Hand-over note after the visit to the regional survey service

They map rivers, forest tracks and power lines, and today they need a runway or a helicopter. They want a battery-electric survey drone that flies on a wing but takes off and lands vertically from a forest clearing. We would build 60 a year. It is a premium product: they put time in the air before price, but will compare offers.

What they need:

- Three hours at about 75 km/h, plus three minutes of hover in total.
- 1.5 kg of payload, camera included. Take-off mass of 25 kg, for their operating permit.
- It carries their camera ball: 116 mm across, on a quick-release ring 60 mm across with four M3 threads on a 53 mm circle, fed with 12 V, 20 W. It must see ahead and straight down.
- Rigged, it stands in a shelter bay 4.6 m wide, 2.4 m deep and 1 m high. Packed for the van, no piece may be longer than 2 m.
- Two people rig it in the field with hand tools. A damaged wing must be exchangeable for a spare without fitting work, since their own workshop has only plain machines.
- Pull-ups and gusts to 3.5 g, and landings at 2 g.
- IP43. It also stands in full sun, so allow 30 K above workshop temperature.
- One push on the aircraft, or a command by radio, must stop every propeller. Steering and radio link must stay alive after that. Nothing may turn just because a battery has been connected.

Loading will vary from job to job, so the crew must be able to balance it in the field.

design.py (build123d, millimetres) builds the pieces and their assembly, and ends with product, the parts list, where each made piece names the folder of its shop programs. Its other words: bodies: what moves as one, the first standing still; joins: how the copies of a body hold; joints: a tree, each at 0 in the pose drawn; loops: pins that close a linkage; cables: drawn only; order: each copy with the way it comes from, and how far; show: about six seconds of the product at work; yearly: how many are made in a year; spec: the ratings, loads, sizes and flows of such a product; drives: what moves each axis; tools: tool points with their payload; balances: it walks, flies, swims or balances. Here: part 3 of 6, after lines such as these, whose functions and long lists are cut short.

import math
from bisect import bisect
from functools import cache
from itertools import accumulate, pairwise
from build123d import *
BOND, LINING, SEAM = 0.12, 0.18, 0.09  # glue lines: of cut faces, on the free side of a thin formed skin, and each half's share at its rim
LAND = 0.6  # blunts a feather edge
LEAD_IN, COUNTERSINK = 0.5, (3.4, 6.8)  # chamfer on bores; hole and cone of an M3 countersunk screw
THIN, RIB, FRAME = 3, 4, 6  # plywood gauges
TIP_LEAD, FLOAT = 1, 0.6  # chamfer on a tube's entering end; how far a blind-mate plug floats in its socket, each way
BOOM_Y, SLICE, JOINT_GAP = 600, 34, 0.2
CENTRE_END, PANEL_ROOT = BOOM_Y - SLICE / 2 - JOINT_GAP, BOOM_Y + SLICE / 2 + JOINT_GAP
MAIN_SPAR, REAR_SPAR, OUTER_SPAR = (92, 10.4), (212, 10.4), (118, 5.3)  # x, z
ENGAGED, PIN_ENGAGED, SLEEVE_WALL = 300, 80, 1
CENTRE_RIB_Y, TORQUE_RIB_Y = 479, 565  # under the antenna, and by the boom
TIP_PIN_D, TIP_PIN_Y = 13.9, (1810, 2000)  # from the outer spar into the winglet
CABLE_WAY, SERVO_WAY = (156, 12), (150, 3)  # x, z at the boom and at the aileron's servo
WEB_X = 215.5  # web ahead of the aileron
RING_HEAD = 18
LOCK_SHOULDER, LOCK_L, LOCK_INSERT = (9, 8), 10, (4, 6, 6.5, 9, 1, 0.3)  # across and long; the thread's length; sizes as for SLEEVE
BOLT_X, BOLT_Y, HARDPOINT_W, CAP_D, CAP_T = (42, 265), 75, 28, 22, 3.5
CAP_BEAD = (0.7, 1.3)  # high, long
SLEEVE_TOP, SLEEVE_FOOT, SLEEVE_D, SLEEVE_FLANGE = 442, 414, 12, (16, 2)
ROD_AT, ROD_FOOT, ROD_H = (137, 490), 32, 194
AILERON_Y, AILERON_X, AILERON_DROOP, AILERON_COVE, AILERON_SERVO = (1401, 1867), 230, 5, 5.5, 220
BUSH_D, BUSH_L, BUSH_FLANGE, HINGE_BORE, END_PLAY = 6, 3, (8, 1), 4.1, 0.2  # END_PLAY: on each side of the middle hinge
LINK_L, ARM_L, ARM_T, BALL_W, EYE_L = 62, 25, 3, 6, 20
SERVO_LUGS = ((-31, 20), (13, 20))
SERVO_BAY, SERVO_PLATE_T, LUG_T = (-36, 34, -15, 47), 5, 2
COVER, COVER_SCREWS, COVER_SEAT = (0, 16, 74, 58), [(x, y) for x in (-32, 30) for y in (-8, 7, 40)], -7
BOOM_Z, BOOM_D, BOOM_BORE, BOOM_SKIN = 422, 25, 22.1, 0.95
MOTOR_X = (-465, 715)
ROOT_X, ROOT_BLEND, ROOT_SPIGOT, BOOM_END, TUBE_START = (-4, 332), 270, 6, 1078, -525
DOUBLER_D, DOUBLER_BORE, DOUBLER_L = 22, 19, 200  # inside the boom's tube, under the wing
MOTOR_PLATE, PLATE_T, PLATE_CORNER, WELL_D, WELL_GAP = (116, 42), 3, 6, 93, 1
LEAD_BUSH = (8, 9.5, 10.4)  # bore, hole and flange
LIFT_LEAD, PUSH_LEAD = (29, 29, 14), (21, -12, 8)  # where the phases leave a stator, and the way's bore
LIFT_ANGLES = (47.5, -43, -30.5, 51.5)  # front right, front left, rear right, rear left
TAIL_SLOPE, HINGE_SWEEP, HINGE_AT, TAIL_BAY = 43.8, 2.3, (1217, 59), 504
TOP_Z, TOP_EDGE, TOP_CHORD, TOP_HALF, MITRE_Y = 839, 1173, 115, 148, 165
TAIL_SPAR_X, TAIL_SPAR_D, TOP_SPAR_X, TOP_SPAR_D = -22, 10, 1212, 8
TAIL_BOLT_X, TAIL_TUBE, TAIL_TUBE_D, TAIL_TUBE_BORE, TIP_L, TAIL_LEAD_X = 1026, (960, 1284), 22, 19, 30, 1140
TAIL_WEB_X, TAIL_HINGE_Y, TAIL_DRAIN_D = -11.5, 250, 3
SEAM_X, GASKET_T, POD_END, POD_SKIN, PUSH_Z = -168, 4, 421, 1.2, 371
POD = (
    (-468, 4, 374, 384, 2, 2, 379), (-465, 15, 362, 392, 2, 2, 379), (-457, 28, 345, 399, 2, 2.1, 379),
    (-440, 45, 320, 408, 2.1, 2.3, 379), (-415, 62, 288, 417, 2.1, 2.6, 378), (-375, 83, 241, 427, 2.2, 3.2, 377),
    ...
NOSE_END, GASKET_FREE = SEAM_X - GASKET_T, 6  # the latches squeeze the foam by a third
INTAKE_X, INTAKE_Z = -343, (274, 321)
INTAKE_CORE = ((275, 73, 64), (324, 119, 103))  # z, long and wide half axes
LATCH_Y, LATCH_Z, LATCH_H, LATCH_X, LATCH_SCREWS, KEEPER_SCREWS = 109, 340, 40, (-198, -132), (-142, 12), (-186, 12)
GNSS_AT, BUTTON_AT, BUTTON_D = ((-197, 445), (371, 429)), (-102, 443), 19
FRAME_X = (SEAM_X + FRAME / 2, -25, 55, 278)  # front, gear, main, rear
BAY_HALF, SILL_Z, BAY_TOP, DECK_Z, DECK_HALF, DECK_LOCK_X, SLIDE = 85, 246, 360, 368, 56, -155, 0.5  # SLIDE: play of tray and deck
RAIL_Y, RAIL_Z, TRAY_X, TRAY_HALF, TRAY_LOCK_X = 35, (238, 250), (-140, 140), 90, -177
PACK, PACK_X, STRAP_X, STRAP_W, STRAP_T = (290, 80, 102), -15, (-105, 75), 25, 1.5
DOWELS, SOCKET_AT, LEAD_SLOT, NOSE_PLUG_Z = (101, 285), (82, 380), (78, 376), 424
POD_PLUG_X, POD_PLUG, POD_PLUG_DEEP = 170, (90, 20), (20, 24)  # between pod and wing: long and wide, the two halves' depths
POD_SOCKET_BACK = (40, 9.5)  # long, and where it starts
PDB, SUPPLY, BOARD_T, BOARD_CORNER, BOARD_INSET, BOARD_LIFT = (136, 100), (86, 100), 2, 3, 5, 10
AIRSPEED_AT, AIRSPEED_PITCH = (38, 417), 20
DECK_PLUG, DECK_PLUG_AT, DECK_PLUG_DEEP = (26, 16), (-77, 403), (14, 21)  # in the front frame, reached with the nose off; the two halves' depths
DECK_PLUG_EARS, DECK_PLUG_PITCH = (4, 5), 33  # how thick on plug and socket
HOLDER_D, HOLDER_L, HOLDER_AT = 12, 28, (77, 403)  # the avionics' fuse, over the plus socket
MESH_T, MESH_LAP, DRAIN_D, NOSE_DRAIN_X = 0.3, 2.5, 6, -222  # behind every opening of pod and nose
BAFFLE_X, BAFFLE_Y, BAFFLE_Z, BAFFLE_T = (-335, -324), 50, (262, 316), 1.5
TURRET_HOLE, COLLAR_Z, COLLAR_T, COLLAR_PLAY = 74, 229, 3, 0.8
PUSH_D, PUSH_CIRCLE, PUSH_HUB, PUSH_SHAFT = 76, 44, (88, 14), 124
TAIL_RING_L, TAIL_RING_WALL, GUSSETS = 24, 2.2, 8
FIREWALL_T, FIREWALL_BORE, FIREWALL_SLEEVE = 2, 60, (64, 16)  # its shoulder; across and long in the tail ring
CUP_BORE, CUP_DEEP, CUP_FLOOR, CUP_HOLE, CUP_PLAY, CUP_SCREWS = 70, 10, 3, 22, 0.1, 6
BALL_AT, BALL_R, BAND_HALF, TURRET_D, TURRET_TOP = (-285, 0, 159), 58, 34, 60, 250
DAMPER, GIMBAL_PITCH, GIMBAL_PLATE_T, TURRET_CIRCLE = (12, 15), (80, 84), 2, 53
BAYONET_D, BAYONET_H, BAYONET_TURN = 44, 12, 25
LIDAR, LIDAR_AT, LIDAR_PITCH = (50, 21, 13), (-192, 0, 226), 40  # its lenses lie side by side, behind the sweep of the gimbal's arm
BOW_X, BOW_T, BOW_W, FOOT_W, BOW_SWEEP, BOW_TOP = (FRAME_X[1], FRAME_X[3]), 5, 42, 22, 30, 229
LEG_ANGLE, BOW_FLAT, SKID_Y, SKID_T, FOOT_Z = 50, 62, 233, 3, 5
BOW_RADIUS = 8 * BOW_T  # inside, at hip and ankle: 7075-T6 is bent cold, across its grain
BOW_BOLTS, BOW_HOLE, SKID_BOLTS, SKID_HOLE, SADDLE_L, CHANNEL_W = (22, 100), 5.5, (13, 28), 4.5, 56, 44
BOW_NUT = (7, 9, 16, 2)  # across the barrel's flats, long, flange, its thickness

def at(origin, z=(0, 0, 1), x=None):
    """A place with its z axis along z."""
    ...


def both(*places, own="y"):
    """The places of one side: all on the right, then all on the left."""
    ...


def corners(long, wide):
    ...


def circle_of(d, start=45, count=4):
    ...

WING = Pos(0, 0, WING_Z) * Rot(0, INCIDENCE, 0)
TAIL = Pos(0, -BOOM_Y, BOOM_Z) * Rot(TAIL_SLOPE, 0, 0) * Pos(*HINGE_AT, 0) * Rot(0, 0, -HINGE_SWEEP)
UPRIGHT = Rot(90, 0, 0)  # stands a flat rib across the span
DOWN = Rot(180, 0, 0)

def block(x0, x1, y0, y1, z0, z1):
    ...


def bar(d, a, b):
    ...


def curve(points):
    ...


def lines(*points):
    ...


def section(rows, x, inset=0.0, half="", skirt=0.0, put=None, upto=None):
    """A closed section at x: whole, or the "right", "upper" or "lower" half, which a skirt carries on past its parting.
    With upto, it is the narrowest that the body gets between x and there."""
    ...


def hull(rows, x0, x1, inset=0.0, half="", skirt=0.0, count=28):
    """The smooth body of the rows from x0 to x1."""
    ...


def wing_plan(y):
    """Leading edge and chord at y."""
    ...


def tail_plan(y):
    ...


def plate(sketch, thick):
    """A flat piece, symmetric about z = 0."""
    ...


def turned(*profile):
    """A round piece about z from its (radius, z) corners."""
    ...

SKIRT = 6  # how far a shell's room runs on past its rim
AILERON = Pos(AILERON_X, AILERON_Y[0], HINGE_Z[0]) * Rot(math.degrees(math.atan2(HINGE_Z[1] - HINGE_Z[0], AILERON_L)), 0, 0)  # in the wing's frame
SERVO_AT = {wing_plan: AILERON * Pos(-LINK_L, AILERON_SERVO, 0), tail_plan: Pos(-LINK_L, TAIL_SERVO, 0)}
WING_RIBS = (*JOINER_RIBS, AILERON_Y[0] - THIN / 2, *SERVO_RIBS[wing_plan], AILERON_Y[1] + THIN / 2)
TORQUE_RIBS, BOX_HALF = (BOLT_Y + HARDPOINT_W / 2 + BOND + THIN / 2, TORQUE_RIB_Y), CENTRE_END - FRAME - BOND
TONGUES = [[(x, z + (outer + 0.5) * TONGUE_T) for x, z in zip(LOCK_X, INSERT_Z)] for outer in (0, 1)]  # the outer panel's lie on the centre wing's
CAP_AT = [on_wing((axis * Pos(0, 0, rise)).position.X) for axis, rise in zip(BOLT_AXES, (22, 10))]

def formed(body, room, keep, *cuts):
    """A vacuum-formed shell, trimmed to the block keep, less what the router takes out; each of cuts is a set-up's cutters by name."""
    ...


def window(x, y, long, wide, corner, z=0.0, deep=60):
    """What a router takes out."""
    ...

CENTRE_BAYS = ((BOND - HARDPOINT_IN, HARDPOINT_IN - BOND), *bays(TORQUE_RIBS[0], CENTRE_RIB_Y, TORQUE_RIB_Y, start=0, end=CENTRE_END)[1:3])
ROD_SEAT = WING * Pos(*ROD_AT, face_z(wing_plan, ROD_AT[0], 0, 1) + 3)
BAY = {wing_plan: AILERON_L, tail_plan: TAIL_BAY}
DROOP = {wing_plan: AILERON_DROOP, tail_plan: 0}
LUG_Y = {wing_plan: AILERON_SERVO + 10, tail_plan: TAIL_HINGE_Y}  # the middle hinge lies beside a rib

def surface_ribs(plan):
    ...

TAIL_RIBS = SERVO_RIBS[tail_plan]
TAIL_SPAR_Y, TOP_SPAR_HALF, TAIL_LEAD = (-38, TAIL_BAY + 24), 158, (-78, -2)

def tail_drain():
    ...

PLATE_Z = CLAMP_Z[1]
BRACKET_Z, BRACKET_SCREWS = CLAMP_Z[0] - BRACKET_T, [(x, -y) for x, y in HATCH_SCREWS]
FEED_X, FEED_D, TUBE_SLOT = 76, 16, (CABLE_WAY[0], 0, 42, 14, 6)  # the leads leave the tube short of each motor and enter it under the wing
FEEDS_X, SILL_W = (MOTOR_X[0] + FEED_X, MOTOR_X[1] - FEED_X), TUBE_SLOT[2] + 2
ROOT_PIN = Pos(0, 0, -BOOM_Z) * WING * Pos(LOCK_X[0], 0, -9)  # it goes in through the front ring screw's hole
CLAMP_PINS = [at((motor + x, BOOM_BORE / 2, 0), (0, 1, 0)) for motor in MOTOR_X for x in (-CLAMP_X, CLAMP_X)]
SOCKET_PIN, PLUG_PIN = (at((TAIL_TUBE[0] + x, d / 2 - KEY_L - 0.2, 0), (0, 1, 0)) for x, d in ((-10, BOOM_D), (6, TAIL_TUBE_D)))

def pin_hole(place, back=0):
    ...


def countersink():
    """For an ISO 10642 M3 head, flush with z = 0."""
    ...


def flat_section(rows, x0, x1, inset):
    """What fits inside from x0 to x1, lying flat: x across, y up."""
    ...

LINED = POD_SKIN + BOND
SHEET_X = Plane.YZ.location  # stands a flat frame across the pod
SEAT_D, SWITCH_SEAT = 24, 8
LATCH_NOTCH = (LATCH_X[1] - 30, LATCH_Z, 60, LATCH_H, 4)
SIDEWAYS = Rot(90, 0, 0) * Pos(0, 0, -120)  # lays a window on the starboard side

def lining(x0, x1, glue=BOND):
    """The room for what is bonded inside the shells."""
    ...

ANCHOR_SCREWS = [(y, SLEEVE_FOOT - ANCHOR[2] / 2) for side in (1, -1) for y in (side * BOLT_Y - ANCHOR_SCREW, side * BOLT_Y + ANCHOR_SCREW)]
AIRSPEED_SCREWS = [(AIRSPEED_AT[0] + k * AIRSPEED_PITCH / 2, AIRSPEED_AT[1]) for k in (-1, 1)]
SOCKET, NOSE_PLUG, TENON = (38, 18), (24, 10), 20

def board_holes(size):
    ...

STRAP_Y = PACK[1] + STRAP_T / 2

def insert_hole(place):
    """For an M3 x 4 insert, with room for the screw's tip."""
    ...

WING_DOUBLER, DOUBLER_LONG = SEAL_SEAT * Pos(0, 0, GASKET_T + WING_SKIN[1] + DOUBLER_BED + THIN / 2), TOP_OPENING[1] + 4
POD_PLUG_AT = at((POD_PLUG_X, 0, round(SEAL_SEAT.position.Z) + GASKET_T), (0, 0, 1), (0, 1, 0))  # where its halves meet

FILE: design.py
@cache
def make_tail_ring():
    """Lines the pod's tail cone and is bonded to both shells; gussets tie its hub, which takes the firewall's sleeve, to the lining."""
    x0, axis = POD_END - TAIL_RING_L, lambda d, x1: bar(d, (POD_END - TAIL_RING_L - 1, 0, PUSH_Z), (x1, 0, PUSH_Z))
    with BuildPart() as ring:
        add(lining(x0 + LAND, POD_END, 0.45))  # the skin is thicker at the belly and the rim
        add(lining(x0 + LAND, POD_END - 3.5, LINING - 0.03).intersect(block(0, POD_END, -70, 70, PUSH_Z - 6, 450)))
        extrude(ring.faces().sort_by(Axis.X)[0], LAND)
        add(bar(CUP_BORE, (POD_END - 7, 0, PUSH_Z), (POD_END, 0, PUSH_Z)))
        with BuildPart(mode=Mode.SUBTRACT):
            add(lining(x0 - 1, POD_END - 6, 0.45 + TAIL_RING_WALL))
            add(axis(FIREWALL_SLEEVE[0] + 2 * TAIL_RING_WALL + 1, POD_END), mode=Mode.SUBTRACT)
            with BuildSketch(Plane.YZ.offset(POD_END)):
                with Locations((0, PUSH_Z)):
                    with PolarLocations(70, GUSSETS):
                        Rectangle(100, TAIL_RING_WALL)
            extrude(amount=-TAIL_RING_L - 1, mode=Mode.SUBTRACT)
        add(axis(FIREWALL_SLEEVE[0] + 2 * BOND, POD_END), mode=Mode.SUBTRACT)
    return ring.part


SPIGOT_END, CUP_SCREW_Z = FIREWALL_T + CUP_DEEP - LEAD_IN, CUP_DEEP / 2
RADIAL = [at((x, y, 0), (x, y, 0), (0, 0, 1)) for x, y in circle_of(PUSH_D, 0, CUP_SCREWS)]  # on the motor's outline, looking outward


@cache
def make_firewall():
    """A ring whose sleeve is bonded into the tail ring. The pusher's thrust bears on its shoulder, at z = 0; its spigot is tapped M3 for the cup."""
    bore, sleeve, spigot, long = FIREWALL_BORE / 2, FIREWALL_SLEEVE[0] / 2, (CUP_BORE - CUP_PLAY) / 2, FIREWALL_SLEEVE[1]
    with BuildPart() as wall:
        add(turned((bore, -long), (sleeve - LEAD_IN, -long), (sleeve, LEAD_IN - long), (sleeve, 0), (PUSH_D / 2, 0), (PUSH_D / 2, FIREWALL_T),
                   (spigot, FIREWALL_T), (spigot, SPIGOT_END - LEAD_IN), (spigot - LEAD_IN, SPIGOT_END), (bore, SPIGOT_END)))
        add([Pos(0, 0, FIREWALL_T + CUP_SCREW_Z) * place * bar(3, (0, 0, 0), (0, 0, -10)) for place in RADIAL], mode=Mode.SUBTRACT)
    return wall.part


@cache
def make_motor_cup():
    """The motor is screwed to its floor on the bench; six screws that are reached from outside
    hold its skirt, from z = 0, on the firewall's spigot."""
    r, bore = PUSH_D / 2, CUP_BORE / 2
    with BuildPart() as cup:
        add(turned((bore + LEAD_IN, 0), (r, 0), (r, CUP_DEEP + CUP_FLOOR), (0, CUP_DEEP + CUP_FLOOR), (0, CUP_DEEP), (bore, CUP_DEEP), (bore, LEAD_IN)))
        with BuildSketch(Plane.XY.offset(CUP_DEEP)):
            Circle(CUP_HOLE / 2)
            with Locations(*circle_of(PUSH_CIRCLE, 0)):
                Circle(2.25)
            with Locations(PUSH_LEAD[:2]):
                Circle(LEAD_BUSH[1] / 2)
        extrude(amount=CUP_FLOOR, mode=Mode.SUBTRACT)
        add([Pos(0, 0, CUP_SCREW_Z) * place * countersink() for place in RADIAL], mode=Mode.SUBTRACT)
    return cup.part


def seam_ring(x, inset, wide):
    """A ring along the seam, lying flat, that steps in round both latches."""
    with BuildSketch() as ring:
        add(flat_section(POD, x, x, inset))
        with BuildSketch(mode=Mode.SUBTRACT):
            add(flat_section(POD, x, x, wide))
            with Locations((-LATCH_Y - 4, LATCH_Z), (LATCH_Y + 4, LATCH_Z)):
                Rectangle(20, LATCH_H + 12, mode=Mode.SUBTRACT)
        with Locations((-LATCH_Y - 10, LATCH_Z), (LATCH_Y + 10, LATCH_Z)):
            Rectangle(20, LATCH_H, mode=Mode.SUBTRACT)
    return ring.sketch


@cache
def make_nose_gasket():
    return plate(seam_ring(SEAM_X, 0.4, 8), GASKET_FREE)


# ---------------------------------------------------------------- nose and camera

DAMPER_Z, FLOOR_GRIP = TURRET_TOP - DAMPER[1], 4
GIMBAL_POSTS = [(BALL_AT[0] + x, y) for x, y in corners(*GIMBAL_PITCH)]
TIP_X, TIP_Z, PITOT_D, PITOT_OUT, PITOT_IN, BULKHEAD_T, DOWEL_IN = POD[0][0], POD[0][6], 3, 54, 30, 5, 10
TIP_END, KEEPER_NOTCH = TIP_X + 6, (LATCH_X[0] + 30, *LATCH_NOTCH[1:])


def intake_core(grow):
    """The narrow chin that the intake's recess leaves standing."""
    rows = [[a + (b - a) * k / 12 for a, b in zip(*INTAKE_CORE)] for k in range(13)]
    arcs = [[(INTAKE_X + 13 + (long - grow) * math.cos(a), (wide - grow) * math.sin(a), z) for a in map(math.radians, range(90, 271, 4))]
            for z, long, wide in rows]
    wires = [Wire([curve(arc), *lines(arc[-1], arc[0])]) for arc in arcs]
    return Solid.make_loft(wires).fuse(Solid.extrude(Face(wires[0]), (0, 0, -10)))


def intake_slot(grow=0.0):
    front, (z0, z1) = TIP_X + 3, INTAKE_Z
    return Pos(0, -120, 0) * SIDEWAYS * window((front + INTAKE_X) / 2, (z0 + z1) / 2, INTAKE_X - front + 2 * grow, z1 - z0 + 2 * grow, 6 + grow, 0, 125)


def nose_body(inset=0.0, skirt=SKIRT):
    """The right shell's outside, or with inset its room, carried on past the rim."""
    return hull(POD, TIP_END - 2, NOSE_END + 6, inset, "right", skirt, 30)


def nose_cuts():
    """By the side from which the router comes."""
    below = {"turret hole": (BALL_AT[0], 0, TURRET_HOLE), "drain": (NOSE_DRAIN_X, 0, DRAIN_D),
             **{f"screw hole {k + 1}": (x, y, 7) for k, (x, y) in enumerate([*GIMBAL_POSTS[1::2], LIDAR_SCREWS[1]])}}
    return {"+Y": {"intake slot": intake_slot(), "latch notch": SIDEWAYS * window(*KEEPER_NOTCH, 0, 40)},
            "+Z": {"antenna seat": bar(SEAT_D + 2 * LINING, (GNSS_AT[0][0], 0, 410), (GNSS_AT[0][0], 0, 450))},
            "-Z": {"lidar window": lidar_window(), **{name: bar(d, (x, y, 210), (x, y, 240)) for name, (x, y, d) in below.items()}}}


LIDAR_SCREWS = [(LIDAR_AT[0], k * LIDAR_PITCH / 2) for k in (-1, 1)]


def lidar_window():
    return window(*LIDAR_AT[:2], 14, 26, 6, 218, 10)


@cache
def make_nose_shell():
    """The right half."""
    return formed(nose_body(skirt=0), nose_body(POD_SKIN), block(TIP_END + SEAM, NOSE_END - SEAM, SEAM, 130, 200, 450), *nose_cuts().values())


@cache
def make_nose_tip():
    """Caps both shells and carries the pitot probe."""
    with BuildPart() as tip:
        add(hull(POD, TIP_X, TIP_END - SEAM - LAND, count=6))
        extrude(tip.faces().sort_by(Axis.X)[-1], LAND)
        add(lining(TIP_END - SEAM, TIP_END + 8))
        extrude(tip.faces().sort_by(Axis.X)[-1], 2 * LAND)
        add(bar(PITOT_D + 2 * BOND, (TIP_X, 0, TIP_Z), (TIP_X + PITOT_IN, 0, TIP_Z)), mode=Mode.SUBTRACT)
    return tip.part


@cache
def make_intake():
    """The chin's recess, with three mouths on each side between two vanes."""
    (z0, z1), cut, span = INTAKE_Z, dict(mode=Mode.SUBTRACT), (TIP_X + 14, INTAKE_X + 9)
    recess = lambda grow: block(TIP_X, INTAKE_X + grow, -120, 120, z0 - 2 * grow, z1 + 2).cut(intake_core(grow))
    with BuildPart() as intake:
        add(hull(POD, *span, count=16))
        add(block(TIP_X, INTAKE_X + 6, -120, 120, z0, z1 - 0.3 - LAND), mode=Mode.INTERSECT)
        extrude(intake.faces().sort_by(Axis.Z)[-1], LAND)
        add(block(TIP_X + 16, INTAKE_X + 7, -121, 121, z0 - 4, z1).cut(hull(POD, *span, LINED, count=12), intake_slot(-0.3)), **cut)  # the skin's seat
        add(recess(0), **cut)
        add(hull(POD, *span, LINED + 2, count=12).cut(recess(2)), **cut)
        with BuildPart() as lip:
            add(hull(POD, *span, LINED, count=12))
            add(block(TIP_X, INTAKE_X + 6, -120, 120, z0 - 3, z0 - LAND), mode=Mode.INTERSECT)
            extrude(lip.faces().sort_by(Axis.Z)[-1], LAND)
            add(intake_core(8), **cut)
        with BuildPart(**cut):
            add(block(INTAKE_X - 1, INTAKE_X + 4, -120, 120, z0 + 2, z1 - 9))
            add(hull(POD, INTAKE_X - 4, INTAKE_X + 8, LINED + 2.3, count=3), mode=Mode.INTERSECT)
            add(intake_core(-0.5), **cut)
            add([block(INTAKE_X - 5, INTAKE_X + 5, -120, 120, z - 1, z + 1) for z in (z0 + 10, z0 + 20)], **cut)
        with BuildPart():  # the vanes
            with BuildSketch(Plane.XY.offset(z0 + 9), Plane.XY.offset(z0 + 19)):
                Polygon((INTAKE_X + 1, -83), (INTAKE_X + 1, 83), (INTAKE_X - 32, 55), (INTAKE_X - 32, -55), align=None)
            extrude(amount=2)
            add(intake_core(1), **cut)
    return intake.part


@cache
def make_intake_mesh():
    """Behind one side's three mouths. Lies flat: x across, y up."""
    (_, _, wide0), (_, _, wide1), (z0, z1) = *INTAKE_CORE, INTAKE_Z
    with BuildSketch() as mesh:
        add(flat_section(POD, INTAKE_X + 2, INTAKE_X + 2, LINED + 2.1))
        Polygon((wide0 - 6, z0 + BOND), (120, z0 + BOND), (120, z1), (wide1 - 8, z1), align=None, mode=Mode.INTERSECT)
    return plate(mesh.sketch, MESH_T)


@cache
def make_rain_baffle():
    """The right one. The intake's air turns round it; the rain hits it, and runs down to the nose's drain."""
    x0, x1 = BAFFLE_X
    with BuildPart() as baffle:
        add(lining(x0 - 3, x1 + 3, LINING))
        add(block(x0, x1 - LAND, BAFFLE_Y, 120, *BAFFLE_Z), mode=Mode.INTERSECT)
        extrude(baffle.faces().sort_by(Axis.X)[-1], LAND)
        with BuildPart(mode=Mode.SUBTRACT):
            extrude(Face(section(POD, x0, LINED + BAFFLE_T)), x1 - x0, dir=(1, 0, 0))
            add(block(x0 - 1, x1 - BAFFLE_T, BAFFLE_Y + BAFFLE_T, 120, 200, 450), mode=Mode.INTERSECT)
    return baffle.part


@cache
def make_turret_collar():
    """Closes the gap round the turret, and gives when it sways on its dampers."""
    with BuildSketch() as collar:
        Circle(TURRET_HOLE / 2 + COLLAR_T)
        Circle((TURRET_D + COLLAR_PLAY) / 2, mode=Mode.SUBTRACT)
    return plate(collar.sketch, COLLAR_T)


@cache
def make_nose_floor():
    """Lines the belly, with a post under each of the gimbal's dampers, a rim for the turret's collar and a shelf for the lidar."""
    x0, x1, half, (lidar_x, _, lidar_z) = GIMBAL_POSTS[0][0] - 9, NOSE_END - BULKHEAD_T - 3, GIMBAL_PITCH[1] / 2 + 9, LIDAR_AT
    with BuildPart() as floor:
        add(lining(x0 - 3, x1 + 3, LINING))
        add(block(x0, x1, -half, half, 210, DAMPER_Z), mode=Mode.INTERSECT)
        with BuildPart(mode=Mode.SUBTRACT):
            add(hull(POD, x0 - 3, x1 + 3, LINED + 2, count=20))
            add([bar(13, (*p, 210), (*p, DAMPER_Z)) for p in GIMBAL_POSTS], mode=Mode.SUBTRACT)
            add(bar(TURRET_HOLE + 2 * COLLAR_T, (BALL_AT[0], 0, 210), (BALL_AT[0], 0, COLLAR_Z)), mode=Mode.SUBTRACT)
            add(block(lidar_x - LIDAR[1] / 2, x1, -LIDAR[0] / 2 - 2, LIDAR[0] / 2 + 2, 210, lidar_z), mode=Mode.SUBTRACT)
        add([*(bar(d, (x, 0, 210), (x, 0, DAMPER_Z)) for x, d in ((BALL_AT[0], TURRET_HOLE), (NOSE_DRAIN_X, DRAIN_D))), lidar_window()], mode=Mode.SUBTRACT)
        for spots, top in ((GIMBAL_POSTS, DAMPER_Z), (LIDAR_SCREWS, lidar_z)):
            add([bar(d, (*p, 210), (*p, z)) for p in spots for d, z in ((3.4, top), (6.6, top - FLOOR_GRIP))], mode=Mode.SUBTRACT)
    return floor.part


@cache
def make_nose_ring():
    """The nose's rear frame: it carries both latch keepers, two dowels, the plug and the airspeed sensor."""
    cut, front = dict(mode=Mode.SUBTRACT), LATCH_X[0] - 5
    with BuildPart() as ring:
        with BuildSketch(Plane.YZ.offset(NOSE_END - BULKHEAD_T)):
            Rectangle(260, 920)
            add(flat_section(POD, NOSE_END, NOSE_END, 12), **cut)
            with Locations((0, NOSE_PLUG_Z + 6)):
                RectangleRounded(NOSE_PLUG[0] + 12, NOSE_PLUG[1] + 20, 4)
            with Locations((AIRSPEED_AT[0] - 4, AIRSPEED_AT[1] + 8)):
                RectangleRounded(AIRSPEED_PITCH + 22, 32, 4)
            with Locations(*AIRSPEED_SCREWS):
                Circle(1.7, **cut)
            with Locations((0, NOSE_PLUG_Z)):
                Rectangle(*(size + 2 * BOND for size in NOSE_PLUG), **cut)
        extrude(amount=BULKHEAD_T)
        for y in (-1, 1):
            add(block(front, NOSE_END, y * 116 - 14, y * 116 + 14, LATCH_Z - LATCH_H / 2 - 5, LATCH_Z + LATCH_H / 2 + 5))
            add(bar(16, (NOSE_END - DOWEL_IN - 2, y * DOWELS[0], DOWELS[1]), (NOSE_END, y * DOWELS[0], DOWELS[1])))
        add(lining(front - 3, NOSE_END + 3, LINING), mode=Mode.INTERSECT)
        for y in (-1, 1):
            add(Pos(0, y * (LATCH_Y + 15), 0) * UPRIGHT * window(*KEEPER_NOTCH, 0, 15), **cut)
            add([insert_hole(at((KEEPER_SCREWS[0], y * LATCH_Y, LATCH_Z + k * KEEPER_SCREWS[1]), (0, y, 0))) for k in (-1, 1)], **cut)
            add(bar(6 + 2 * BOND, (NOSE_END - DOWEL_IN, y * DOWELS[0], DOWELS[1]), (NOSE_END, y * DOWELS[0], DOWELS[1])), **cut)
    return ring.part


@cache
def make_gimbal_plate():
    """Stands on four dampers; the turret's bayonet ring hangs under it on four screws."""
    with BuildSketch() as carrier:
        RectangleRounded(GIMBAL_PITCH[0] + 14, GIMBAL_PITCH[1] + 14, 7)
        with Locations(*corners(*GIMBAL_PITCH), *circle_of(TURRET_CIRCLE)):
            Circle(1.7, mode=Mode.SUBTRACT)
        Circle(16, mode=Mode.SUBTRACT)
    return plate(carrier.sketch, GIMBAL_PLATE_T)


# The turret's parts have their origin at the ball's centre.
PAN_Z, BASE_TOP, BASE_TAP = BALL_R + 9, TURRET_TOP - BALL_AT[2], 8


NECK_Z, LUGS_Z, LUGS_R = BASE_TOP - BAYONET_H, BASE_TOP - BAYONET_H / 2, BAYONET_D / 2 + 3


@cache
def make_turret_ring():
    """The camera's quick release: two lugs go up its slots and turn into their grooves."""
    with BuildPart() as ring:
        add(bar(TURRET_D, (0, 0, NECK_Z), (0, 0, BASE_TOP)))
        add(bar(BAYONET_D + 0.1, (0, 0, NECK_Z), (0, 0, BASE_TOP - 2)), mode=Mode.SUBTRACT)
        chamfer(ring.faces().sort_by(Axis.Z)[0].inner_wires()[0].edges(), LEAD_IN)
        with BuildSketch(Plane.XY.offset(LUGS_Z - 1.5)):
            for start in (0, 180):
                Polygon((0, 0), *(circle_of(2 * LUGS_R + 2, start + a, 1)[0] for a in (-BAYONET_TURN - 6, -BAYONET_TURN / 2, 6)), align=None)
        extrude(amount=3.1, mode=Mode.SUBTRACT)
        add(Rot(0, 0, -BAYONET_TURN) * block(-LUGS_R - 0.5, LUGS_R + 0.5, -2, 2, NECK_Z, LUGS_Z), mode=Mode.SUBTRACT)
        add([bar(3, (*p, BASE_TOP - BASE_TAP), (*p, BASE_TOP)) for p in circle_of(TURRET_CIRCLE)], mode=Mode.SUBTRACT)
    return ring.part


@cache
def make_turret_base():
    with BuildPart() as base:
        add([bar(TURRET_D, (0, 0, PAN_Z + 0.1), (0, 0, NECK_Z)), bar(BAYONET_D, (0, 0, NECK_Z), (0, 0, BASE_TOP - 2.2))])
        add(bar(3, (-LUGS_R, 0, LUGS_Z), (LUGS_R, 0, LUGS_Z)))
        add(turned((0, PAN_Z), (14.05, PAN_Z), (14.05, PAN_Z + 12), (18, PAN_Z + 12), (18, PAN_Z + 18.2), (0, PAN_Z + 18.2)), mode=Mode.SUBTRACT)
    return base.part


@cache
def make_turret_yoke():
    """Pan rotor, the slanted arm behind the ball, and the two cheeks that hold the tilt motor and its bearings."""
    gap = BAND_HALF + 0.5
    with BuildPart() as yoke:
        Sphere(BALL_R, rotation=(90, 0, 0))
        add(turned((0, BALL_R - 8), (28, BALL_R - 8), (28, PAN_Z), (14, PAN_Z), (14, PAN_Z + 12.1), (17.5, PAN_Z + 12.1), (17.5, PAN_Z + 18), (0, PAN_Z + 18)))
        with BuildSketch(Plane.XZ):
            Polygon((15, 56), (15, 30), (46, 22), (77, 50), (77, 56), align=None)
        extrude(amount=13, both=True)
        add(Rot(0, -32, 0) * block(30, 64, -41, 41, -7, 7))
        add(Solid.make_sphere(BALL_R + 1, Plane.XZ).intersect(block(-70, 70, -gap, gap, -70, 70)), mode=Mode.SUBTRACT)
        add(bar(24.1, (0, -gap - 10, 0), (0, gap + 10, 0)), mode=Mode.SUBTRACT)
        for y in (-1, 1):
            add([bar(3.5, (x, y * 49.5, z), (x, y * 60, z)) for x, z in circle_of(54, 60, 3)], mode=Mode.SUBTRACT)
    return yoke.part


WINDOW_D, WINDOW_X = 42, -51


@cache
def make_turret_ball():
    with BuildPart() as ball:
        Sphere(BALL_R, rotation=(90, 0, 0))
        Box(120, 2 * BAND_HALF, 120, mode=Mode.INTERSECT)
        add(bar(24, (0, -BAND_HALF - 10.4, 0), (0, BAND_HALF + 10.4, 0)))
        add([bar(58, (-42, 0, 0), (30, 0, 0)), bar(16.1, (30, 0, 0), (42.1, 0, 0)), bar(WINDOW_D - 4, (WINDOW_X, 0, 0), (0, 0, 0)),
             bar(WINDOW_D, (-60, 0, 0), (WINDOW_X, 0, 0))], mode=Mode.SUBTRACT)
    return ball.part


@cache
def make_turret_window():
    return turned((0, 0), (WINDOW_D / 2, 0), (WINDOW_D / 2, 2.5), (0, 2.5))


@cache
def make_turret_camera():
    """Zoom and thermal cameras on the roll motor's shaft."""
    with BuildPart() as camera:
        add([bar(55, (-30, 0, 0), (29.9, 0, 0)), bar(16, (0, 0, 0), (42, 0, 0)), bar(26, (-41.9, 0, 6), (0, 0, 6)), bar(14, (-40, 0, -15), (0, 0, -15))])
    return camera.part


# ---------------------------------------------------------------- landing gear

KNEE = 90 - LEG_ANGLE
BEND_R = BOW_RADIUS + BOW_T / 2
LEG_L = (SKID_Y - BOW_T / 2 - BOW_FLAT - BEND_R) / math.cos(math.radians(LEG_ANGLE))
ANKLE_Z = BOW_TOP - BOW_T / 2 - BEND_R - LEG_L * math.sin(math.radians(LEG_ANGLE))


@cache
def make_gear_bow():
    """The front one, with its top at z = 0 and its feet swept forward; the rear one is the same, turned round."""
    hip = Axis((0, BOW_FLAT, -BOW_T / 2 - BEND_R), (-1, 0, 0))
    leg = Plane(Pos(hip.position) * Rot(-LEG_ANGLE, 0, 0) * Pos(0, 0, BEND_R))
    ankle = Axis(leg.from_local_coords((0, LEG_L, -BEND_R)), (-1, 0, 0))
    with BuildPart() as bow:
        Box(BOW_W, BOW_FLAT, BOW_T, align=(Align.CENTER, Align.MIN, Align.MAX))
        revolve(bow.faces().sort_by(Axis.Y)[-1], hip, LEG_ANGLE)
        with BuildSketch(leg):
            Polygon((-BOW_W / 2, 0), (BOW_W / 2, 0), (FOOT_W / 2 - BOW_SWEEP, LEG_L), (-FOOT_W / 2 - BOW_SWEEP, LEG_L), align=None)
        extrude(amount=BOW_T / 2, both=True)
        revolve(bow.faces().sort_by(Axis(leg.origin, leg.y_dir))[-1], ankle, KNEE)
        extrude(bow.faces().sort_by(Axis.Z)[0], ANKLE_Z - FOOT_Z, dir=(0, 0, -1))
        add([bar(BOW_HOLE, (x, y, -BOW_T), (x, y, 0)) for x, y in corners(*BOW_BOLTS) if y > 0], mode=Mode.SUBTRACT)
        add([bar(SKID_HOLE, (-BOW_SWEEP, SKID_Y - 15, z - BOW_TOP), (-BOW_SWEEP, SKID_Y, z - BOW_TOP)) for z in SKID_BOLTS], mode=Mode.SUBTRACT)
        mirror(about=Plane.XZ)
    return bow.part


FEET_X = (BOW_X[0] - BOW_SWEEP, BOW_X[1] + BOW_SWEEP)
SKID = ((-113, 0), (383, 0), (383, 17), (335, 22), (-110, 22), (-141, 47), (-156, 30))


@cache
def make_skid():
    """Lies flat, y up."""
    with BuildSketch() as skid:
        Polygon(*SKID, align=None)
        fillet(skid.vertices(), 6)
        with Locations(*((x, 24) for x in FEET_X)):
            RectangleRounded(FOOT_W + 2, 28, 7)
        with Locations(*((x, z) for x in FEET_X for z in SKID_BOLTS)):
            Circle(SKID_HOLE / 2, mode=Mode.SUBTRACT)
    return plate(skid.sketch, SKID_T)


# ---------------------------------------------------------------- boards and bought parts

@cache
def make_board(size):
    with BuildPart() as board:
        with BuildSketch():
            RectangleRounded(*size, BOARD_CORNER)
            with Locations(*board_holes(size)):
                Circle(1.6, mode=Mode.SUBTRACT)
        extrude(amount=BOARD_T)
    return board.part


@cache
def make_tube(d, bore, long):
    """Roll-wrapped carbon tube or rod, from z = 0."""
    return turned((bore / 2, 0), (d / 2, 0), (d / 2, long), (bore / 2, long))


@cache
def make_entering_tube(d, bore, long):
    """Its free end, at z = 0, is chamfered."""
    return turned((bore / 2, 0), (d / 2 - TIP_LEAD, 0), (d / 2, 2 * TIP_LEAD), (d / 2, long), (bore / 2, long))


@cache
def make_receiving_tube(d, bore, long):
    """Both its mouths are chamfered."""
    r = bore / 2
    return turned((r, LEAD_IN), (r + LEAD_IN, 0), (d / 2, 0), (d / 2, long), (r + LEAD_IN, long), (r, long - LEAD_IN))


def tube_slot(grow=0.0):
    """Where the leads enter the boom's tube."""
    return window(*TUBE_SLOT[:2], *(size + 2 * grow for size in TUBE_SLOT[2:4]), TUBE_SLOT[4] + grow, 12, 8)


@cache
def make_boom_tube():  # bought cut to length and drilled
    with BuildPart() as tube:
        add(at((TUBE_START, 0, 0), (1, 0, 0)) * make_receiving_tube(BOOM_D, BOOM_BORE, BOOM_END - TUBE_START))
        add(tube_slot(), mode=Mode.SUBTRACT)
        add([bar(FEED_D, (x, 0, 0), (x, 20, 0)) for x in FEEDS_X], mode=Mode.SUBTRACT)
        add(bar(4.2, (TAIL_BOLT_X, 0, -20), (TAIL_BOLT_X, 0, 20)), mode=Mode.SUBTRACT)
        add([pin_hole(place, 2) for place in (ROOT_PIN, SOCKET_PIN, *CLAMP_PINS)], mode=Mode.SUBTRACT)
    return tube.part


@cache
def make_boom_doubler():  # bought cut to length and drilled
    """Makes up for the slot, where both rotors bend the tube most."""
    with BuildPart() as tube:
        add(at((TUBE_SLOT[0] - DOUBLER_L / 2, 0, 0), (1, 0, 0)) * make_receiving_tube(DOUBLER_D, DOUBLER_BORE, DOUBLER_L))
        add([tube_slot(), pin_hole(ROOT_PIN, 2)], mode=Mode.SUBTRACT)
    return tube.part


@cache
def make_slot_guard():
    """Edge strip round the slot; the origin lies on the tube's axis."""
    x = TUBE_SLOT[0]
    with BuildPart() as guard:
        add(tube_slot())
        add(bar(BOOM_D + 2, (x - 40, 0, 0), (x + 40, 0, 0)), mode=Mode.INTERSECT)
        add([tube_slot(-1), bar(DOUBLER_BORE - 1, (x - 40, 0, 0), (x + 40, 0, 0))], mode=Mode.SUBTRACT)
    return guard.part


@cache
def make_feed_grommet():
    """Lines a boom tube's hole; the origin lies on the tube's axis."""
    sleeve = lambda lip: bar(BOOM_D + 2 * lip, (-20, 0, 0), (20, 0, 0)).cut(bar(BOOM_BORE - 2 * lip, (-20, 0, 0), (20, 0, 0)))
    with BuildPart() as grommet:
        add(bar(FEED_D + 1.5, (0, 0, 0), (0, 20, 0)))
        add(sleeve(0.8), mode=Mode.INTERSECT)
        add([sleeve(0).cut(bar(FEED_D, (0, 0, 0), (0, 20, 0))), bar(FEED_D - 2, (0, 0, 0), (0, 20, 0))], mode=Mode.SUBTRACT)
    return grommet.part


TAIL_MOUTH = at((TAIL_TUBE[0], 0, 0), (1, 0, 0))


@cache
def make_tail_tube():  # bought cut to length and drilled
    with BuildPart() as tube:
        add(TAIL_MOUTH * make_entering_tube(TAIL_TUBE_D, TAIL_TUBE_BORE, TAIL_TUBE[1] - TAIL_TUBE[0]))
        add([bar(4.2, (TAIL_BOLT_X, 0, -20), (TAIL_BOLT_X, 0, 20)), tail_drain(), pin_hole(PLUG_PIN)], mode=Mode.SUBTRACT)
        add([Rot(a, 0, 0) * bar(9, (TAIL_LEAD_X, 0, 0), (TAIL_LEAD_X, 20, 0)) for a in (TAIL_SLOPE, 180 - TAIL_SLOPE)], mode=Mode.SUBTRACT)
    return tube.part


@cache
def make_unit(long, wide, high, pitch=0.0, deep=6.0):
    """A cased unit that stands on z = 0, with two M3 holes underneath."""
    with BuildPart() as unit:
        Box(long, wide, high, align=(Align.CENTER, Align.CENTER, Align.MIN))
        fillet(unit.edges().filter_by(Axis.Z), min(wide / 8, 4))
        if pitch:
            add([bar(3, (x, 0, 0), (x, 0, deep)) for x in (-pitch / 2, pitch / 2)], mode=Mode.SUBTRACT)
    return unit.part


@cache
def make_lugged_unit(long, wide, high, pitch):
    """A cased unit that is screwed down from its own side, through two lugs."""
    with BuildPart() as unit:
        add(make_unit(long, wide, high))
        with BuildSketch():
            RectangleRounded(pitch + 8, 14, 3)
            with GridLocations(pitch, 0, 2, 1):
                Circle(1.7, mode=Mode.SUBTRACT)
        extrude(amount=LUG_T)
    return unit.part


@cache
def make_plug(long, high, deep, nose):
    """A keyed connector's male half: the body lies below z = 0, its chamfered nose above."""
    with BuildPart() as plug:
        Box(long, high, deep, align=(Align.CENTER, Align.CENTER, Align.MAX))
        with BuildSketch():
            Trapezoid(long - 4, high - 4, 75)
        extrude(amount=nose)
        chamfer(plug.edges().group_by(Axis.Z)[-1], TIP_LEAD)
    return plug.part


@cache
def make_socket(long, high, deep, nose, play=FLOAT):
    """Its female half, above z = 0. The contacts float, so that the shells carry no load."""
    with BuildPart() as socket:
        Box(long, high, deep, align=(Align.CENTER, Align.CENTER, Align.MIN))
        with BuildSketch():
            Trapezoid(long - 4, high - 4, 75)
            offset(amount=play, kind=Kind.INTERSECTION)
        extrude(amount=nose + 0.3, mode=Mode.SUBTRACT)
    return socket.part


@cache
def make_pod_socket():
    """The leads leave the ends of its narrow back, so that they go up through the doubler's hole with it."""
    long, start = POD_SOCKET_BACK
    with BuildPart() as socket:
        add(make_socket(*POD_PLUG, start, 8))
        with BuildSketch(Plane.XY.offset(start)):
            Rectangle(long, POD_PLUG[1])
        extrude(amount=POD_PLUG_DEEP[1] - start)
    return socket.part


@cache
def make_deck_connector(female):
    """Two screws lock the plug's ears to the socket's, which lie on the frame."""
    with BuildPart() as half:
        add(make_socket(*DECK_PLUG, DECK_PLUG_DEEP[1], 5, play=0.1) if female else make_plug(*DECK_PLUG, DECK_PLUG_DEEP[0], 5))
        with BuildSketch():
            SlotCenterToCenter(DECK_PLUG_PITCH, 7)
            Rectangle(*DECK_PLUG, mode=Mode.SUBTRACT)
            with GridLocations(DECK_PLUG_PITCH, 0, 2, 1):
                Circle(1.5 if female else 1.7, mode=Mode.SUBTRACT)
        extrude(amount=DECK_PLUG_EARS[female] * (1 if female else -1))
    return half.part


@cache
def make_fuse_holder():
    """Its cap stands above z = 0."""
    r = HOLDER_D / 2
    return turned((0, -HOLDER_L), (r, -HOLDER_L), (r, 0), (r + 1.5, 0), (r + 1.5, 3), (r, 3), (r, 10), (0, 10))


def keyed_nose(grow):
    """A round connector's nose, with its flat on top."""
    with BuildSketch() as nose:
        Circle(5 + grow)
        with Locations((0, 3.5 + grow)):
            Rectangle(20, 5, align=(Align.CENTER, Align.MIN), mode=Mode.SUBTRACT)
    return nose.sketch


@cache
def make_round_plug():
    with BuildPart() as plug:
        Cylinder(TAIL_TUBE_BORE / 2 - 0.05, 12, align=(Align.CENTER, Align.CENTER, Align.MIN))
        extrude(keyed_nose(0), -5)
        chamfer(plug.edges().group_by(Axis.Z)[0], TIP_LEAD)
        add(pin_hole(TAIL_MOUTH.inverse() * PLUG_PIN), mode=Mode.SUBTRACT)
    return plug.part


@cache
def make_round_socket():
    with BuildPart() as socket:
        Cylinder(BOOM_BORE / 2 - 0.05, 14, align=(Align.CENTER, Align.CENTER, Align.MAX))
        extrude(keyed_nose(FLOAT), -5.3, mode=Mode.SUBTRACT)
        add(pin_hole(TAIL_MOUTH.inverse() * SOCKET_PIN), mode=Mode.SUBTRACT)
    return socket.part


@cache
def make_strap():
    """Its ends pass through the tray's slots and are bonded under it. x along the aircraft, z = 0 on the tray."""
    y, t = STRAP_Y - STRAP_T / 2, STRAP_T
    with BuildPart() as strap:
        with BuildSketch(Plane.YZ):
            with Locations((0, (PACK[2] - RIB) / 2)):
                Rectangle(2 * (y + t), PACK[2] + RIB + 2 * t)
                Rectangle(2 * y, PACK[2] + RIB, mode=Mode.SUBTRACT)
            with Locations((0, -RIB)):
                Rectangle(2 * y - 40, 10, mode=Mode.SUBTRACT)
        extrude(amount=STRAP_W / 2, both=True)
    return strap.part


@cache
def make_damper():
    r, h = DAMPER[0] / 2, DAMPER[1]
    return turned((1.5, 0), (r, 0), (r, 2), (r - 1.5, h / 2), (r, h - 2), (r, h), (1.5, h), (1.5, h - 6), (0, h - 6), (0, 6), (1.5, 6))


@cache
def make_standoff():
    with BuildPart() as standoff:
        with BuildSketch():
            RegularPolygon(2.75, 6, major_radius=False)
            Circle(1.5, mode=Mode.SUBTRACT)
        extrude(amount=BOARD_LIFT)
    return standoff.part


@cache
def make_sma_jack():
    """SMA bulkhead jack, 1/4-36 UNS."""
    with BuildPart() as jack:
        with BuildSketch():
            RegularPolygon(4.75, 6, major_radius=False)
        extrude(amount=3)
        add([bar(6, (0, 0, -13), (0, 0, 0)), bar(6.35, (0, 0, 3), (0, 0, 10))])
    return jack.part


@cache
def make_rod_antenna():
    h = ROD_H
    return turned((3.175, 3), (8, 3), (8, 24), (7, 26), (7, h - 14), (8, h - 14), (8, h - 1), (7, h), (0, h), (0, 11), (3.175, 11))


@cache
def make_gnss_antenna():
    return turned((6, 0.2), (12.5, 0.2), (12.5, 16), (11.8, 18), (11.8, 51), (10, 53), (0, 53), (0, 11), (3.175, 11), (3.175, 3), (6, 3))


@cache
def make_pitot_probe():
    r = PITOT_D / 2
    return turned((0.6, -PITOT_IN), (r, -PITOT_IN), (r, PITOT_OUT - 3), (1, PITOT_OUT), (0.6, PITOT_OUT))


@cache
def make_arming_switch():
    return turned((0, -22), (BUTTON_D / 2, -22), (BUTTON_D / 2, 0), (15, 0), (15, 4), (13, 6), (0, 6.5))


@cache
def make_switch_nut():  # M19 x 1
    with BuildSketch() as nut:
        RegularPolygon(11, 6, major_radius=False)
        Circle(BUTTON_D / 2, mode=Mode.SUBTRACT)
    return plate(nut.sketch, 3)


@cache
def make_lead_bush():
    """Bonded into the motor cup's floor from inside."""
    bore, hole, flange = (d / 2 for d in LEAD_BUSH)
    return turned((bore, -1), (flange, -1), (flange, 0), (hole - 0.05, 0), (hole - 0.05, CUP_FLOOR - 0.1), (bore, CUP_FLOOR - 0.1))


@cache
def make_hole_plug():
    """Its rim presses on the seat, and a bead snaps under it."""
    r, tip, neck = CAP_D / 2 + 0.2, CAP_D / 2 + CAP_BEAD[0] - 0.1, CAP_BEAD[1] - CAP_T - 0.1
    return turned((0, 0), (r - 1, 0), (r, -0.8), (r, neck), (tip, neck), (r - 0.5, -CAP_T), (r - 2, -CAP_T), (r - 2, -1), (0, -1))

@cache
def make_latch():
    """A butterfly latch, closed. x aft from its two screws, y up, z out of the recess."""
    hook = KEEPER_SCREWS[0] - LATCH_SCREWS[0]
    with BuildPart() as latch:
        add(window(-8, 0, 30, 34, 4, 0.75, 0.75))
        add([block(hook + 1.5, 0, -7, 7, 4.5, 6), block(hook + 1.5, hook + 3.5, -7, 7, 2, 6), block(-22, 0, -8.5, 8.5, 1, 7),
             bar(17, (-18, 0, 1), (-18, 0, 9))])
        with BuildSketch(Plane.XY.offset(8)):
            Polygon((-27, 0), (6, -21), (6, 21), align=None)
            fillet(vertices(), 5.5)
            with Locations((12, 0)):
                Circle(9, mode=Mode.SUBTRACT)
        extrude(amount=1.5)
        add(Pos(-14, 0, 9.5) * turned((0, 0), (8, 0), (7, 1), (5, 1), (4.5, 0.4), (2.5, 0.4), (2, 1.2), (0, 1.2)))  # the wing's riveted hub
        for y in (-LATCH_SCREWS[1], LATCH_SCREWS[1]):
            add([bar(3.4, (0, y, 0), (0, y, 2)), bar(6, (0, y, 1.5), (0, y, 10))], mode=Mode.SUBTRACT)
    return latch.part


@cache
def make_latch_keeper():
    with BuildPart() as keeper:
        add(window(1, 0, 18, 34, 3, 0.75, 0.75))
        add(block(3.5, 6, -8, 8, 1, 4.4))
        add([bar(3.4, (0, y, 0), (0, y, 2)) for y in (-KEEPER_SCREWS[1], KEEPER_SCREWS[1])], mode=Mode.SUBTRACT)
    return keeper.part


@cache
def make_ring_screw():
    """An M4 shoulder screw with a conical head, whose wire ring lies folded aft."""
    (d, long), r = LOCK_SHOULDER, RING_HEAD / 2
    tip = -long - LOCK_L
    with BuildPart() as screw:
        add(turned((0, tip), (1.6, tip), (2, tip + 0.5), (2, -long), (d / 2, -long), (d / 2, 0), (r, 0), (r, 3), (4, 9), (0, 9)))
        with Locations((11, 0, 5.5)):
            Torus(11, 0.9)
    return screw.part


@cache
def make_thumb_screw(d, long):  # DIN 464
    collar, high = {3: (5, 7.5), 5: (7.5, 11.5)}[d]
    return turned((0, -long), (d / 2, -long), (d / 2, 0), (d, 0), (d, collar), (2 * d, collar), (2 * d, high), (0, high))


HEADS = {"ISO4762": {3: (5.5, 3, 2.5), 4: (7, 4, 3), 6: (10, 6, 5)}, "ISO7380": {3: (5.7, 1.65, 2), 4: (7.6, 2.2, 2.5), 5: (9.5, 2.75, 3)},
         "ISO10642": {3: (6.72, 1.86, 2)}, "TAPPING": {2.2: (4.2, 1.8, 1.5)}}  # across, high, key


@cache
def make_screw(kind, d, long):
    (head, high, key), r = HEADS[kind][d], d / 2
    top = {"ISO10642": [(r, -high), (head / 2, 0), (0, 0)], "ISO4762": [(r, 0), (head / 2, 0), (head / 2, 0.9 * high), (0.45 * head, high), (0, high)]}.get(
        kind, [(r, 0), (head / 2, 0), (head / 2, 0.2 * high), (0.4 * head, 0.65 * high), (0.22 * head, high), (0, high)])
    with BuildPart() as screw:
        add(turned((0, -long), (0.77 * r, -long), (r, 0.12 * d - long), *top))
        with BuildSketch(Plane.XY.offset(top[-1][1])):
            RegularPolygon(key / 2, 6, major_radius=False)
        extrude(amount=-0.55 * high, mode=Mode.SUBTRACT)
    return screw.part


@cache
def make_rod(d, long):
    return turned((0, 0), (d / 2, 0), (d / 2, -long), (0, -long))


@cache
def make_nut(d, locking=True):
    """ISO 10511, or without its nylon ring ISO 4032."""
    flats, body, high = {3: (5.5, 2.4, 4), 4: (7, 3.2, 5), 8: (13, 6.8, 9.2)}[d]
    with BuildPart() as nut:
        with BuildSketch():
            RegularPolygon(flats / 2, 6, major_radius=False)
        extrude(amount=body)
        if locking:
            add(turned((0, body), (0.47 * flats, body), (0.4 * flats, high), (0, high)))
        Hole(d / 2)
    return nut.part


@cache
def make_insert(d, long):
    return turned((d / 2, 0), (d / 2 + 0.5, 0), (d / 2 + 0.5, -long), (d / 2, -long))


@cache
def make_sleeve_nut():
    """Its flange ends at z = 0."""
    flats, long, flange, thick = BOW_NUT
    with BuildPart() as nut:
        with BuildSketch():
            RegularPolygon(flats / 2, 6, major_radius=False)
        extrude(amount=-long)
        Cylinder(flange / 2, thick, align=(Align.CENTER, Align.CENTER, Align.MAX))
        Hole(2.5)
    return nut.part


@cache
def make_dowel(d, long):  # ISO 2338
    r, lead = d / 2, d / 10
    return turned((0, 0), (r - lead, 0), (r, lead), (r, long - lead), (r - lead, long), (0, long))


# ---------------------------------------------------------------- where the copies go
# Copies count from right to left: lift stations are front right, front left, rear right, rear left;
# servo stations are right and left aileron, right and left ruddervator.

X, Y, Z = Vector(1, 0, 0), Vector(0, 1, 0), Vector(0, 0, 1)
HERE, ALONG_Y = Location(), at((0, 0, 0), Y, X)
BOOMS = [Pos(0, BOOM_Y, 0), Pos(0, -BOOM_Y, 0)]
TUBES = [boom * Pos(0, 0, BOOM_Z) for boom in BOOMS]
LIFTS = [boom * Pos(x, 0, PLATE_Z) for x in MOTOR_X for boom in BOOMS]
MOTORS = [lift * Pos(0, 0, PLATE_T) for lift in LIFTS]
BRACKETS = [lift * Pos(0, 0, BRACKET_Z - PLATE_Z) for lift in LIFTS]
ROTORS = [motor * Rot(0, 0, angle) for motor, angle in zip(MOTORS, LIFT_ANGLES)]
FIREWALL = at((POD_END, 0, PUSH_Z), X)
CUP = FIREWALL * Pos(0, 0, FIREWALL_T)
PUSHER = CUP * Pos(0, 0, CUP_DEEP + CUP_FLOOR)
HINGES = {wing_plan: WING * AILERON, tail_plan: TAIL}
SURFACES = {plan: hinge * Rot(0, DROOP[plan], 0) for plan, hinge in HINGES.items()}
SERVOS = {wing_plan: WING * SERVO_AT[wing_plan], tail_plan: TAIL * SERVO_AT[tail_plan]}
LINK_Y = -(ARM_T + BALL_W) / 2
LUGS = {plan: both(hinge * at((0, LUG_Y[plan] + BUSH_L / 2, 0), Y, X)) for plan, hinge in HINGES.items()}
LATCHES = both(at((LATCH_SCREWS[0], LATCH_Y, LATCH_Z), Y, X))
KEEPERS = both(at((KEEPER_SCREWS[0], LATCH_Y, LATCH_Z), Y, X))
BALL = Pos(BALL_AT)
DECK_TOP, TRAY_TOP, REAR_FACE = DECK_Z + THIN, RAIL_Z[1] + RIB, FRAME_X[3] + FRAME / 2
BOARD_Z, FC_Z = DECK_TOP + BOARD_LIFT, DECK_TOP + DAMPER[1]
JACKS = [*(Pos(x, 0, z) for x, z in GNSS_AT), *both(Pos(ROD_SEAT.position))]
BOOM_PLUG = WING * at((CABLE_WAY[0], BOOM_Y - SLICE / 2, CABLE_WAY[1]), Y, X)
WING_PLUG = WING * at((CABLE_WAY[0], BOOM_Y + SLICE / 2, CABLE_WAY[1]), -Y, X)
BATTERY_PLUGS, PACK_FRONT, UNIT_FACE = both(at((SEAM_X, *SOCKET_AT), X)), PACK_X - PACK[0] / 2, REAR_FACE - FRAME
SWITCH_FACE, DECK_FACE, KEEL_Z = FRAME_X[1] - FRAME / 2, SEAM_X - DECK_PLUG_EARS[1], min(row[2] for row in POD)
FRAME_SEATS = [at((x + FRAME / 2, *p), X) for x in FRAME_X[2:] for p in ANCHOR_SCREWS]


def at_servos(*places, own="y"):
    """Places in a servo's frame, at all four stations."""
    return [p for servo in SERVOS.values() for p in both(*(servo * place for place in places), own=own)]


def spanwise(centre, y):
    """A tube's place in the wing: it starts at y and runs to the right."""
    return WING * Pos(centre[0], y, centre[1]) * ALONG_Y


def on_each(frames, *places):
    return [frame * place for frame in frames for place in places]


AT = {
    # centre wing
    "Centre upper skin": [WING],
    "Centre lower skin": [WING],
    "Main spar": [spanwise(MAIN_SPAR, -CENTRE_END)],
    "Rear spar": [spanwise(REAR_SPAR, -CENTRE_END)],
    "Torsion box": [WING],
    "Torque rib": both(*(WING * Pos(0, y, 0) * UPRIGHT for y in TORQUE_RIBS), own="z"),
    "Centre core": both(WING * Pos(0, sum(CENTRE_BAYS[1]) / 2, 0)),
    "Middle core": [WING],
    "Right antenna core": both(WING * Pos(0, sum(CENTRE_BAYS[2]) / 2, 0))[:1],
    "Left antenna core": both(WING * Pos(0, sum(CENTRE_BAYS[2]) / 2, 0))[1:],
    "Hardpoint rib": both(WING * Pos(0, BOLT_Y, 0)),
    "Centre rib": both(WING * Pos(0, CENTRE_RIB_Y, 0) * UPRIGHT, own="z"),
    "Centre end rib": both(WING * Pos(0, CENTRE_END - FRAME / 2, 0) * UPRIGHT, own="z"),
    "Wing doubler": [WING_DOUBLER],
    "Pod socket": [POD_PLUG_AT],
    "Lock tongue": both(*(WING * Pos(x, BOOM_Y, z) * Rot(0, 0, turn) for spots, turn in zip(TONGUES, (0, 180)) for x, z in spots), own="x"),
    "Boom plug": both(BOOM_PLUG, own="x"),
    "Bolt sleeve": both(*(Pos(x, BOLT_Y, SLEEVE_TOP) for x in BOLT_X)),
    "Wing bolt, nylon patch": both(*(Pos(x, BOLT_Y, SLEEVE_TOP) for x in BOLT_X)),
    "Hole plug": both(*(WING * Pos(0, BOLT_Y, 0) * cap for cap in CAP_AT)),
    "Antenna foot": JACKS[2:],
    "SMA jack": JACKS,
    "Datalink antenna": JACKS[2:],
    "Satellite antenna": JACKS[:2],
    # outer wings
    "Right upper skin": both(WING)[:1],
    "Left upper skin": both(WING)[1:],
    "Right lower skin": both(WING)[:1],
    "Left lower skin": both(WING)[1:],
    "Right winglet": both(WING)[:1],
    "Left winglet": both(WING)[1:],
    "Right wing core 1": both(WING)[:1],
    "Left wing core 1": both(WING)[1:],
    "Right wing core 2": both(WING)[:1],
    "Left wing core 2": both(WING)[1:],
    "Right wing core 3": both(WING)[:1],
    "Left wing core 3": both(WING)[1:],
    "Right wing core 4": both(WING)[:1],
    "Left wing core 4": both(WING)[1:],
    "Right wing core 5": both(WING)[:1],
    "Left wing core 5": both(WING)[1:],
    "Right wing core 6": both(WING)[:1],
    "Left wing core 6": both(WING)[1:],
    "Root rib": both(WING * Pos(0, PANEL_ROOT + FRAME / 2, 0) * UPRIGHT, own="z"),
    "Wing rib 1": both(WING * Pos(0, WING_RIBS[0], 0) * UPRIGHT, own="z"),
    "Wing rib 2": both(WING * Pos(0, WING_RIBS[1], 0) * UPRIGHT, own="z"),
    "Wing rib 3": both(WING * Pos(0, WING_RIBS[2], 0) * UPRIGHT, own="z"),
    "Wing rib 4": both(WING * Pos(0, WING_RIBS[3], 0) * UPRIGHT, own="z"),
    "Wing rib 5": both(WING * Pos(0, WING_RIBS[4], 0) * UPRIGHT, own="z"),
    "Wing rib 6": both(WING * Pos(0, WING_RIBS[5], 0) * UPRIGHT, own="z"),
    "Aileron web": both(WING * Pos(WEB_X, AILERON_Y[0], 0) * SHEET_X, own="z"),
    "Wing joiner": both(spanwise(MAIN_SPAR, BOOM_Y - SLICE / 2 - ENGAGED)),
    "Rear pin": both(spanwise(REAR_SPAR, CENTRE_END - PIN_ENGAGED)),
    "Outer spar": both(spanwise(OUTER_SPAR, PANEL_ROOT)),
    "Tip pin": both(spanwise(OUTER_SPAR, TIP_PIN_Y[0])),
    "Wing plug": both(WING_PLUG, own="x"),
    # control surfaces
    "Aileron skin A": both(SURFACES[wing_plan], own="z"),
    "Aileron skin B": both(SURFACES[wing_plan], own="z"),
    "Aileron rib 1": both(SURFACES[wing_plan] * Pos(0, surface_ribs(wing_plan)[0], 0) * UPRIGHT, own="z"),
    "Aileron rib 2": both(SURFACES[wing_plan] * Pos(0, surface_ribs(wing_plan)[1], 0) * UPRIGHT, own="z"),
    "Aileron rib 3": both(SURFACES[wing_plan] * Pos(0, surface_ribs(wing_plan)[2], 0) * UPRIGHT, own="z"),
    "Aileron hinge rod": both(HINGES[wing_plan] * Pos(0, -BUSH_L, 0) * ALONG_Y),
    "Aileron horn": both(SERVOS[wing_plan] * Pos(LINK_L, 0, 0)),
    "Aileron hinge lug": LUGS[wing_plan],
    "Right aileron servo cover": both(SERVOS[wing_plan])[:1],
    "Left aileron servo cover": both(SERVOS[wing_plan])[1:],
    "Ruddervator skin A": both(SURFACES[tail_plan], own="z"),
    "Ruddervator skin B": both(SURFACES[tail_plan], own="z"),
    "Ruddervator rib 1": both(SURFACES[tail_plan] * Pos(0, surface_ribs(tail_plan)[0], 0) * UPRIGHT, own="z"),
    "Ruddervator rib 2": both(SURFACES[tail_plan] * Pos(0, surface_ribs(tail_plan)[1], 0) * UPRIGHT, own="z"),
    "Ruddervator rib 3": both(SURFACES[tail_plan] * Pos(0, surface_ribs(tail_plan)[2], 0) * UPRIGHT, own="z"),
    "Ruddervator rib 4": both(SURFACES[tail_plan] * Pos(0, surface_ribs(tail_plan)[3], 0) * UPRIGHT, own="z"),
    "Ruddervator hinge rod": both(HINGES[tail_plan] * Pos(0, -BUSH_L, 0) * ALONG_Y),
    "Ruddervator horn": both(SERVOS[tail_plan] * Pos(LINK_L, 0, 0)),
    "Ruddervator hinge lug": LUGS[tail_plan],
    "Right ruddervator servo cover": both(SERVOS[tail_plan])[:1],
    "Left ruddervator servo cover": both(SERVOS[tail_plan])[1:],
    "Hinge bush": [p for plan, hinge in HINGES.items() for p in both(hinge * at((0, BUSH_FLANGE[1], 0), Y),
                                                                     hinge * at((0, BAY[plan] - BUSH_FLANGE[1], 0), -Y),
                                                                     hinge * at((0, LUG_Y[plan] + BUSH_L / 2 + BUSH_FLANGE[1], 0), Y))],
    "Hinge collar": [p for lugs in LUGS.values() for lug in lugs
                     for p in (lug * Pos(0, 0, -BUSH_L - END_PLAY), lug * Pos(0, 0, BUSH_FLANGE[1] + END_PLAY) * DOWN)],
    "Servo plate": at_servos(Pos(0, 0, (LUG_T + SERVO_PLATE_T) / 2), own="z"),
    "Servo case": at_servos(HERE, own="z"),
    "Servo output": at_servos(HERE, own="x"),
    "Servo screw": at_servos(*(Pos(*p, -LUG_T / 2) * DOWN for p in SERVO_LUGS)),
    "Cover screw": at_servos(*(Pos(*p, COVER_SEAT) * DOWN for p in COVER_SCREWS)),
    "Link ball": at_servos(*(at((x, LINK_Y, -ARM_L), Y, X) for x in (0, LINK_L))),
    "Link eye": at_servos(at((0, LINK_Y, -ARM_L), Y, X), at((LINK_L, LINK_Y, -ARM_L), Y, -X)),
    "Pushrod": at_servos(at((LINK_L / 2 + 20, LINK_Y, -ARM_L), X)),
    "Jam nut": at_servos(at((EYE_L, LINK_Y, -ARM_L), X, Z), at((LINK_L - EYE_L, LINK_Y, -ARM_L), -X, Z)),
    "Link screw": at_servos(*(at((x, LINK_Y - BALL_W / 2, -ARM_L), -Y) for x in (0, LINK_L))),
    "Link nut": at_servos(*(at((x, ARM_T / 2, -ARM_L), Y) for x in (0, LINK_L))),
    # tail
    "Right tail outer skin": both(TAIL)[:1],
    "Left tail outer skin": both(TAIL)[1:],
    "Right tail inner skin": both(TAIL)[:1],
    "Left tail inner skin": both(TAIL)[1:],
    "Right tail foot": both(Pos(0, -BOOM_Y, BOOM_Z))[:1],
    "Left tail foot": both(Pos(0, -BOOM_Y, BOOM_Z))[1:],
    "Right tail corner": both(Pos(0, 0, TOP_Z))[:1],
    "Left tail corner": both(Pos(0, 0, TOP_Z))[1:],
    "Tail top skin": [Pos(0, 0, TOP_Z), Pos(0, 0, TOP_Z) * DOWN],
    "Tail rib 1": both(TAIL * Pos(0, TAIL_RIBS[0], 0) * UPRIGHT, own="z"),
    "Tail rib 2": both(TAIL * Pos(0, TAIL_RIBS[1], 0) * UPRIGHT, own="z"),
    "Tail web": both(TAIL * Pos(TAIL_WEB_X, 0, 0) * SHEET_X, own="z"),
    "Tail root core": both(TAIL, own="z"),
    "Tail core": both(TAIL, own="z"),
    "Tail top core": [Pos(0, 0, TOP_Z)],
    "Tail spar": both(TAIL * Pos(TAIL_SPAR_X, TAIL_SPAR_Y[0], 0) * ALONG_Y),
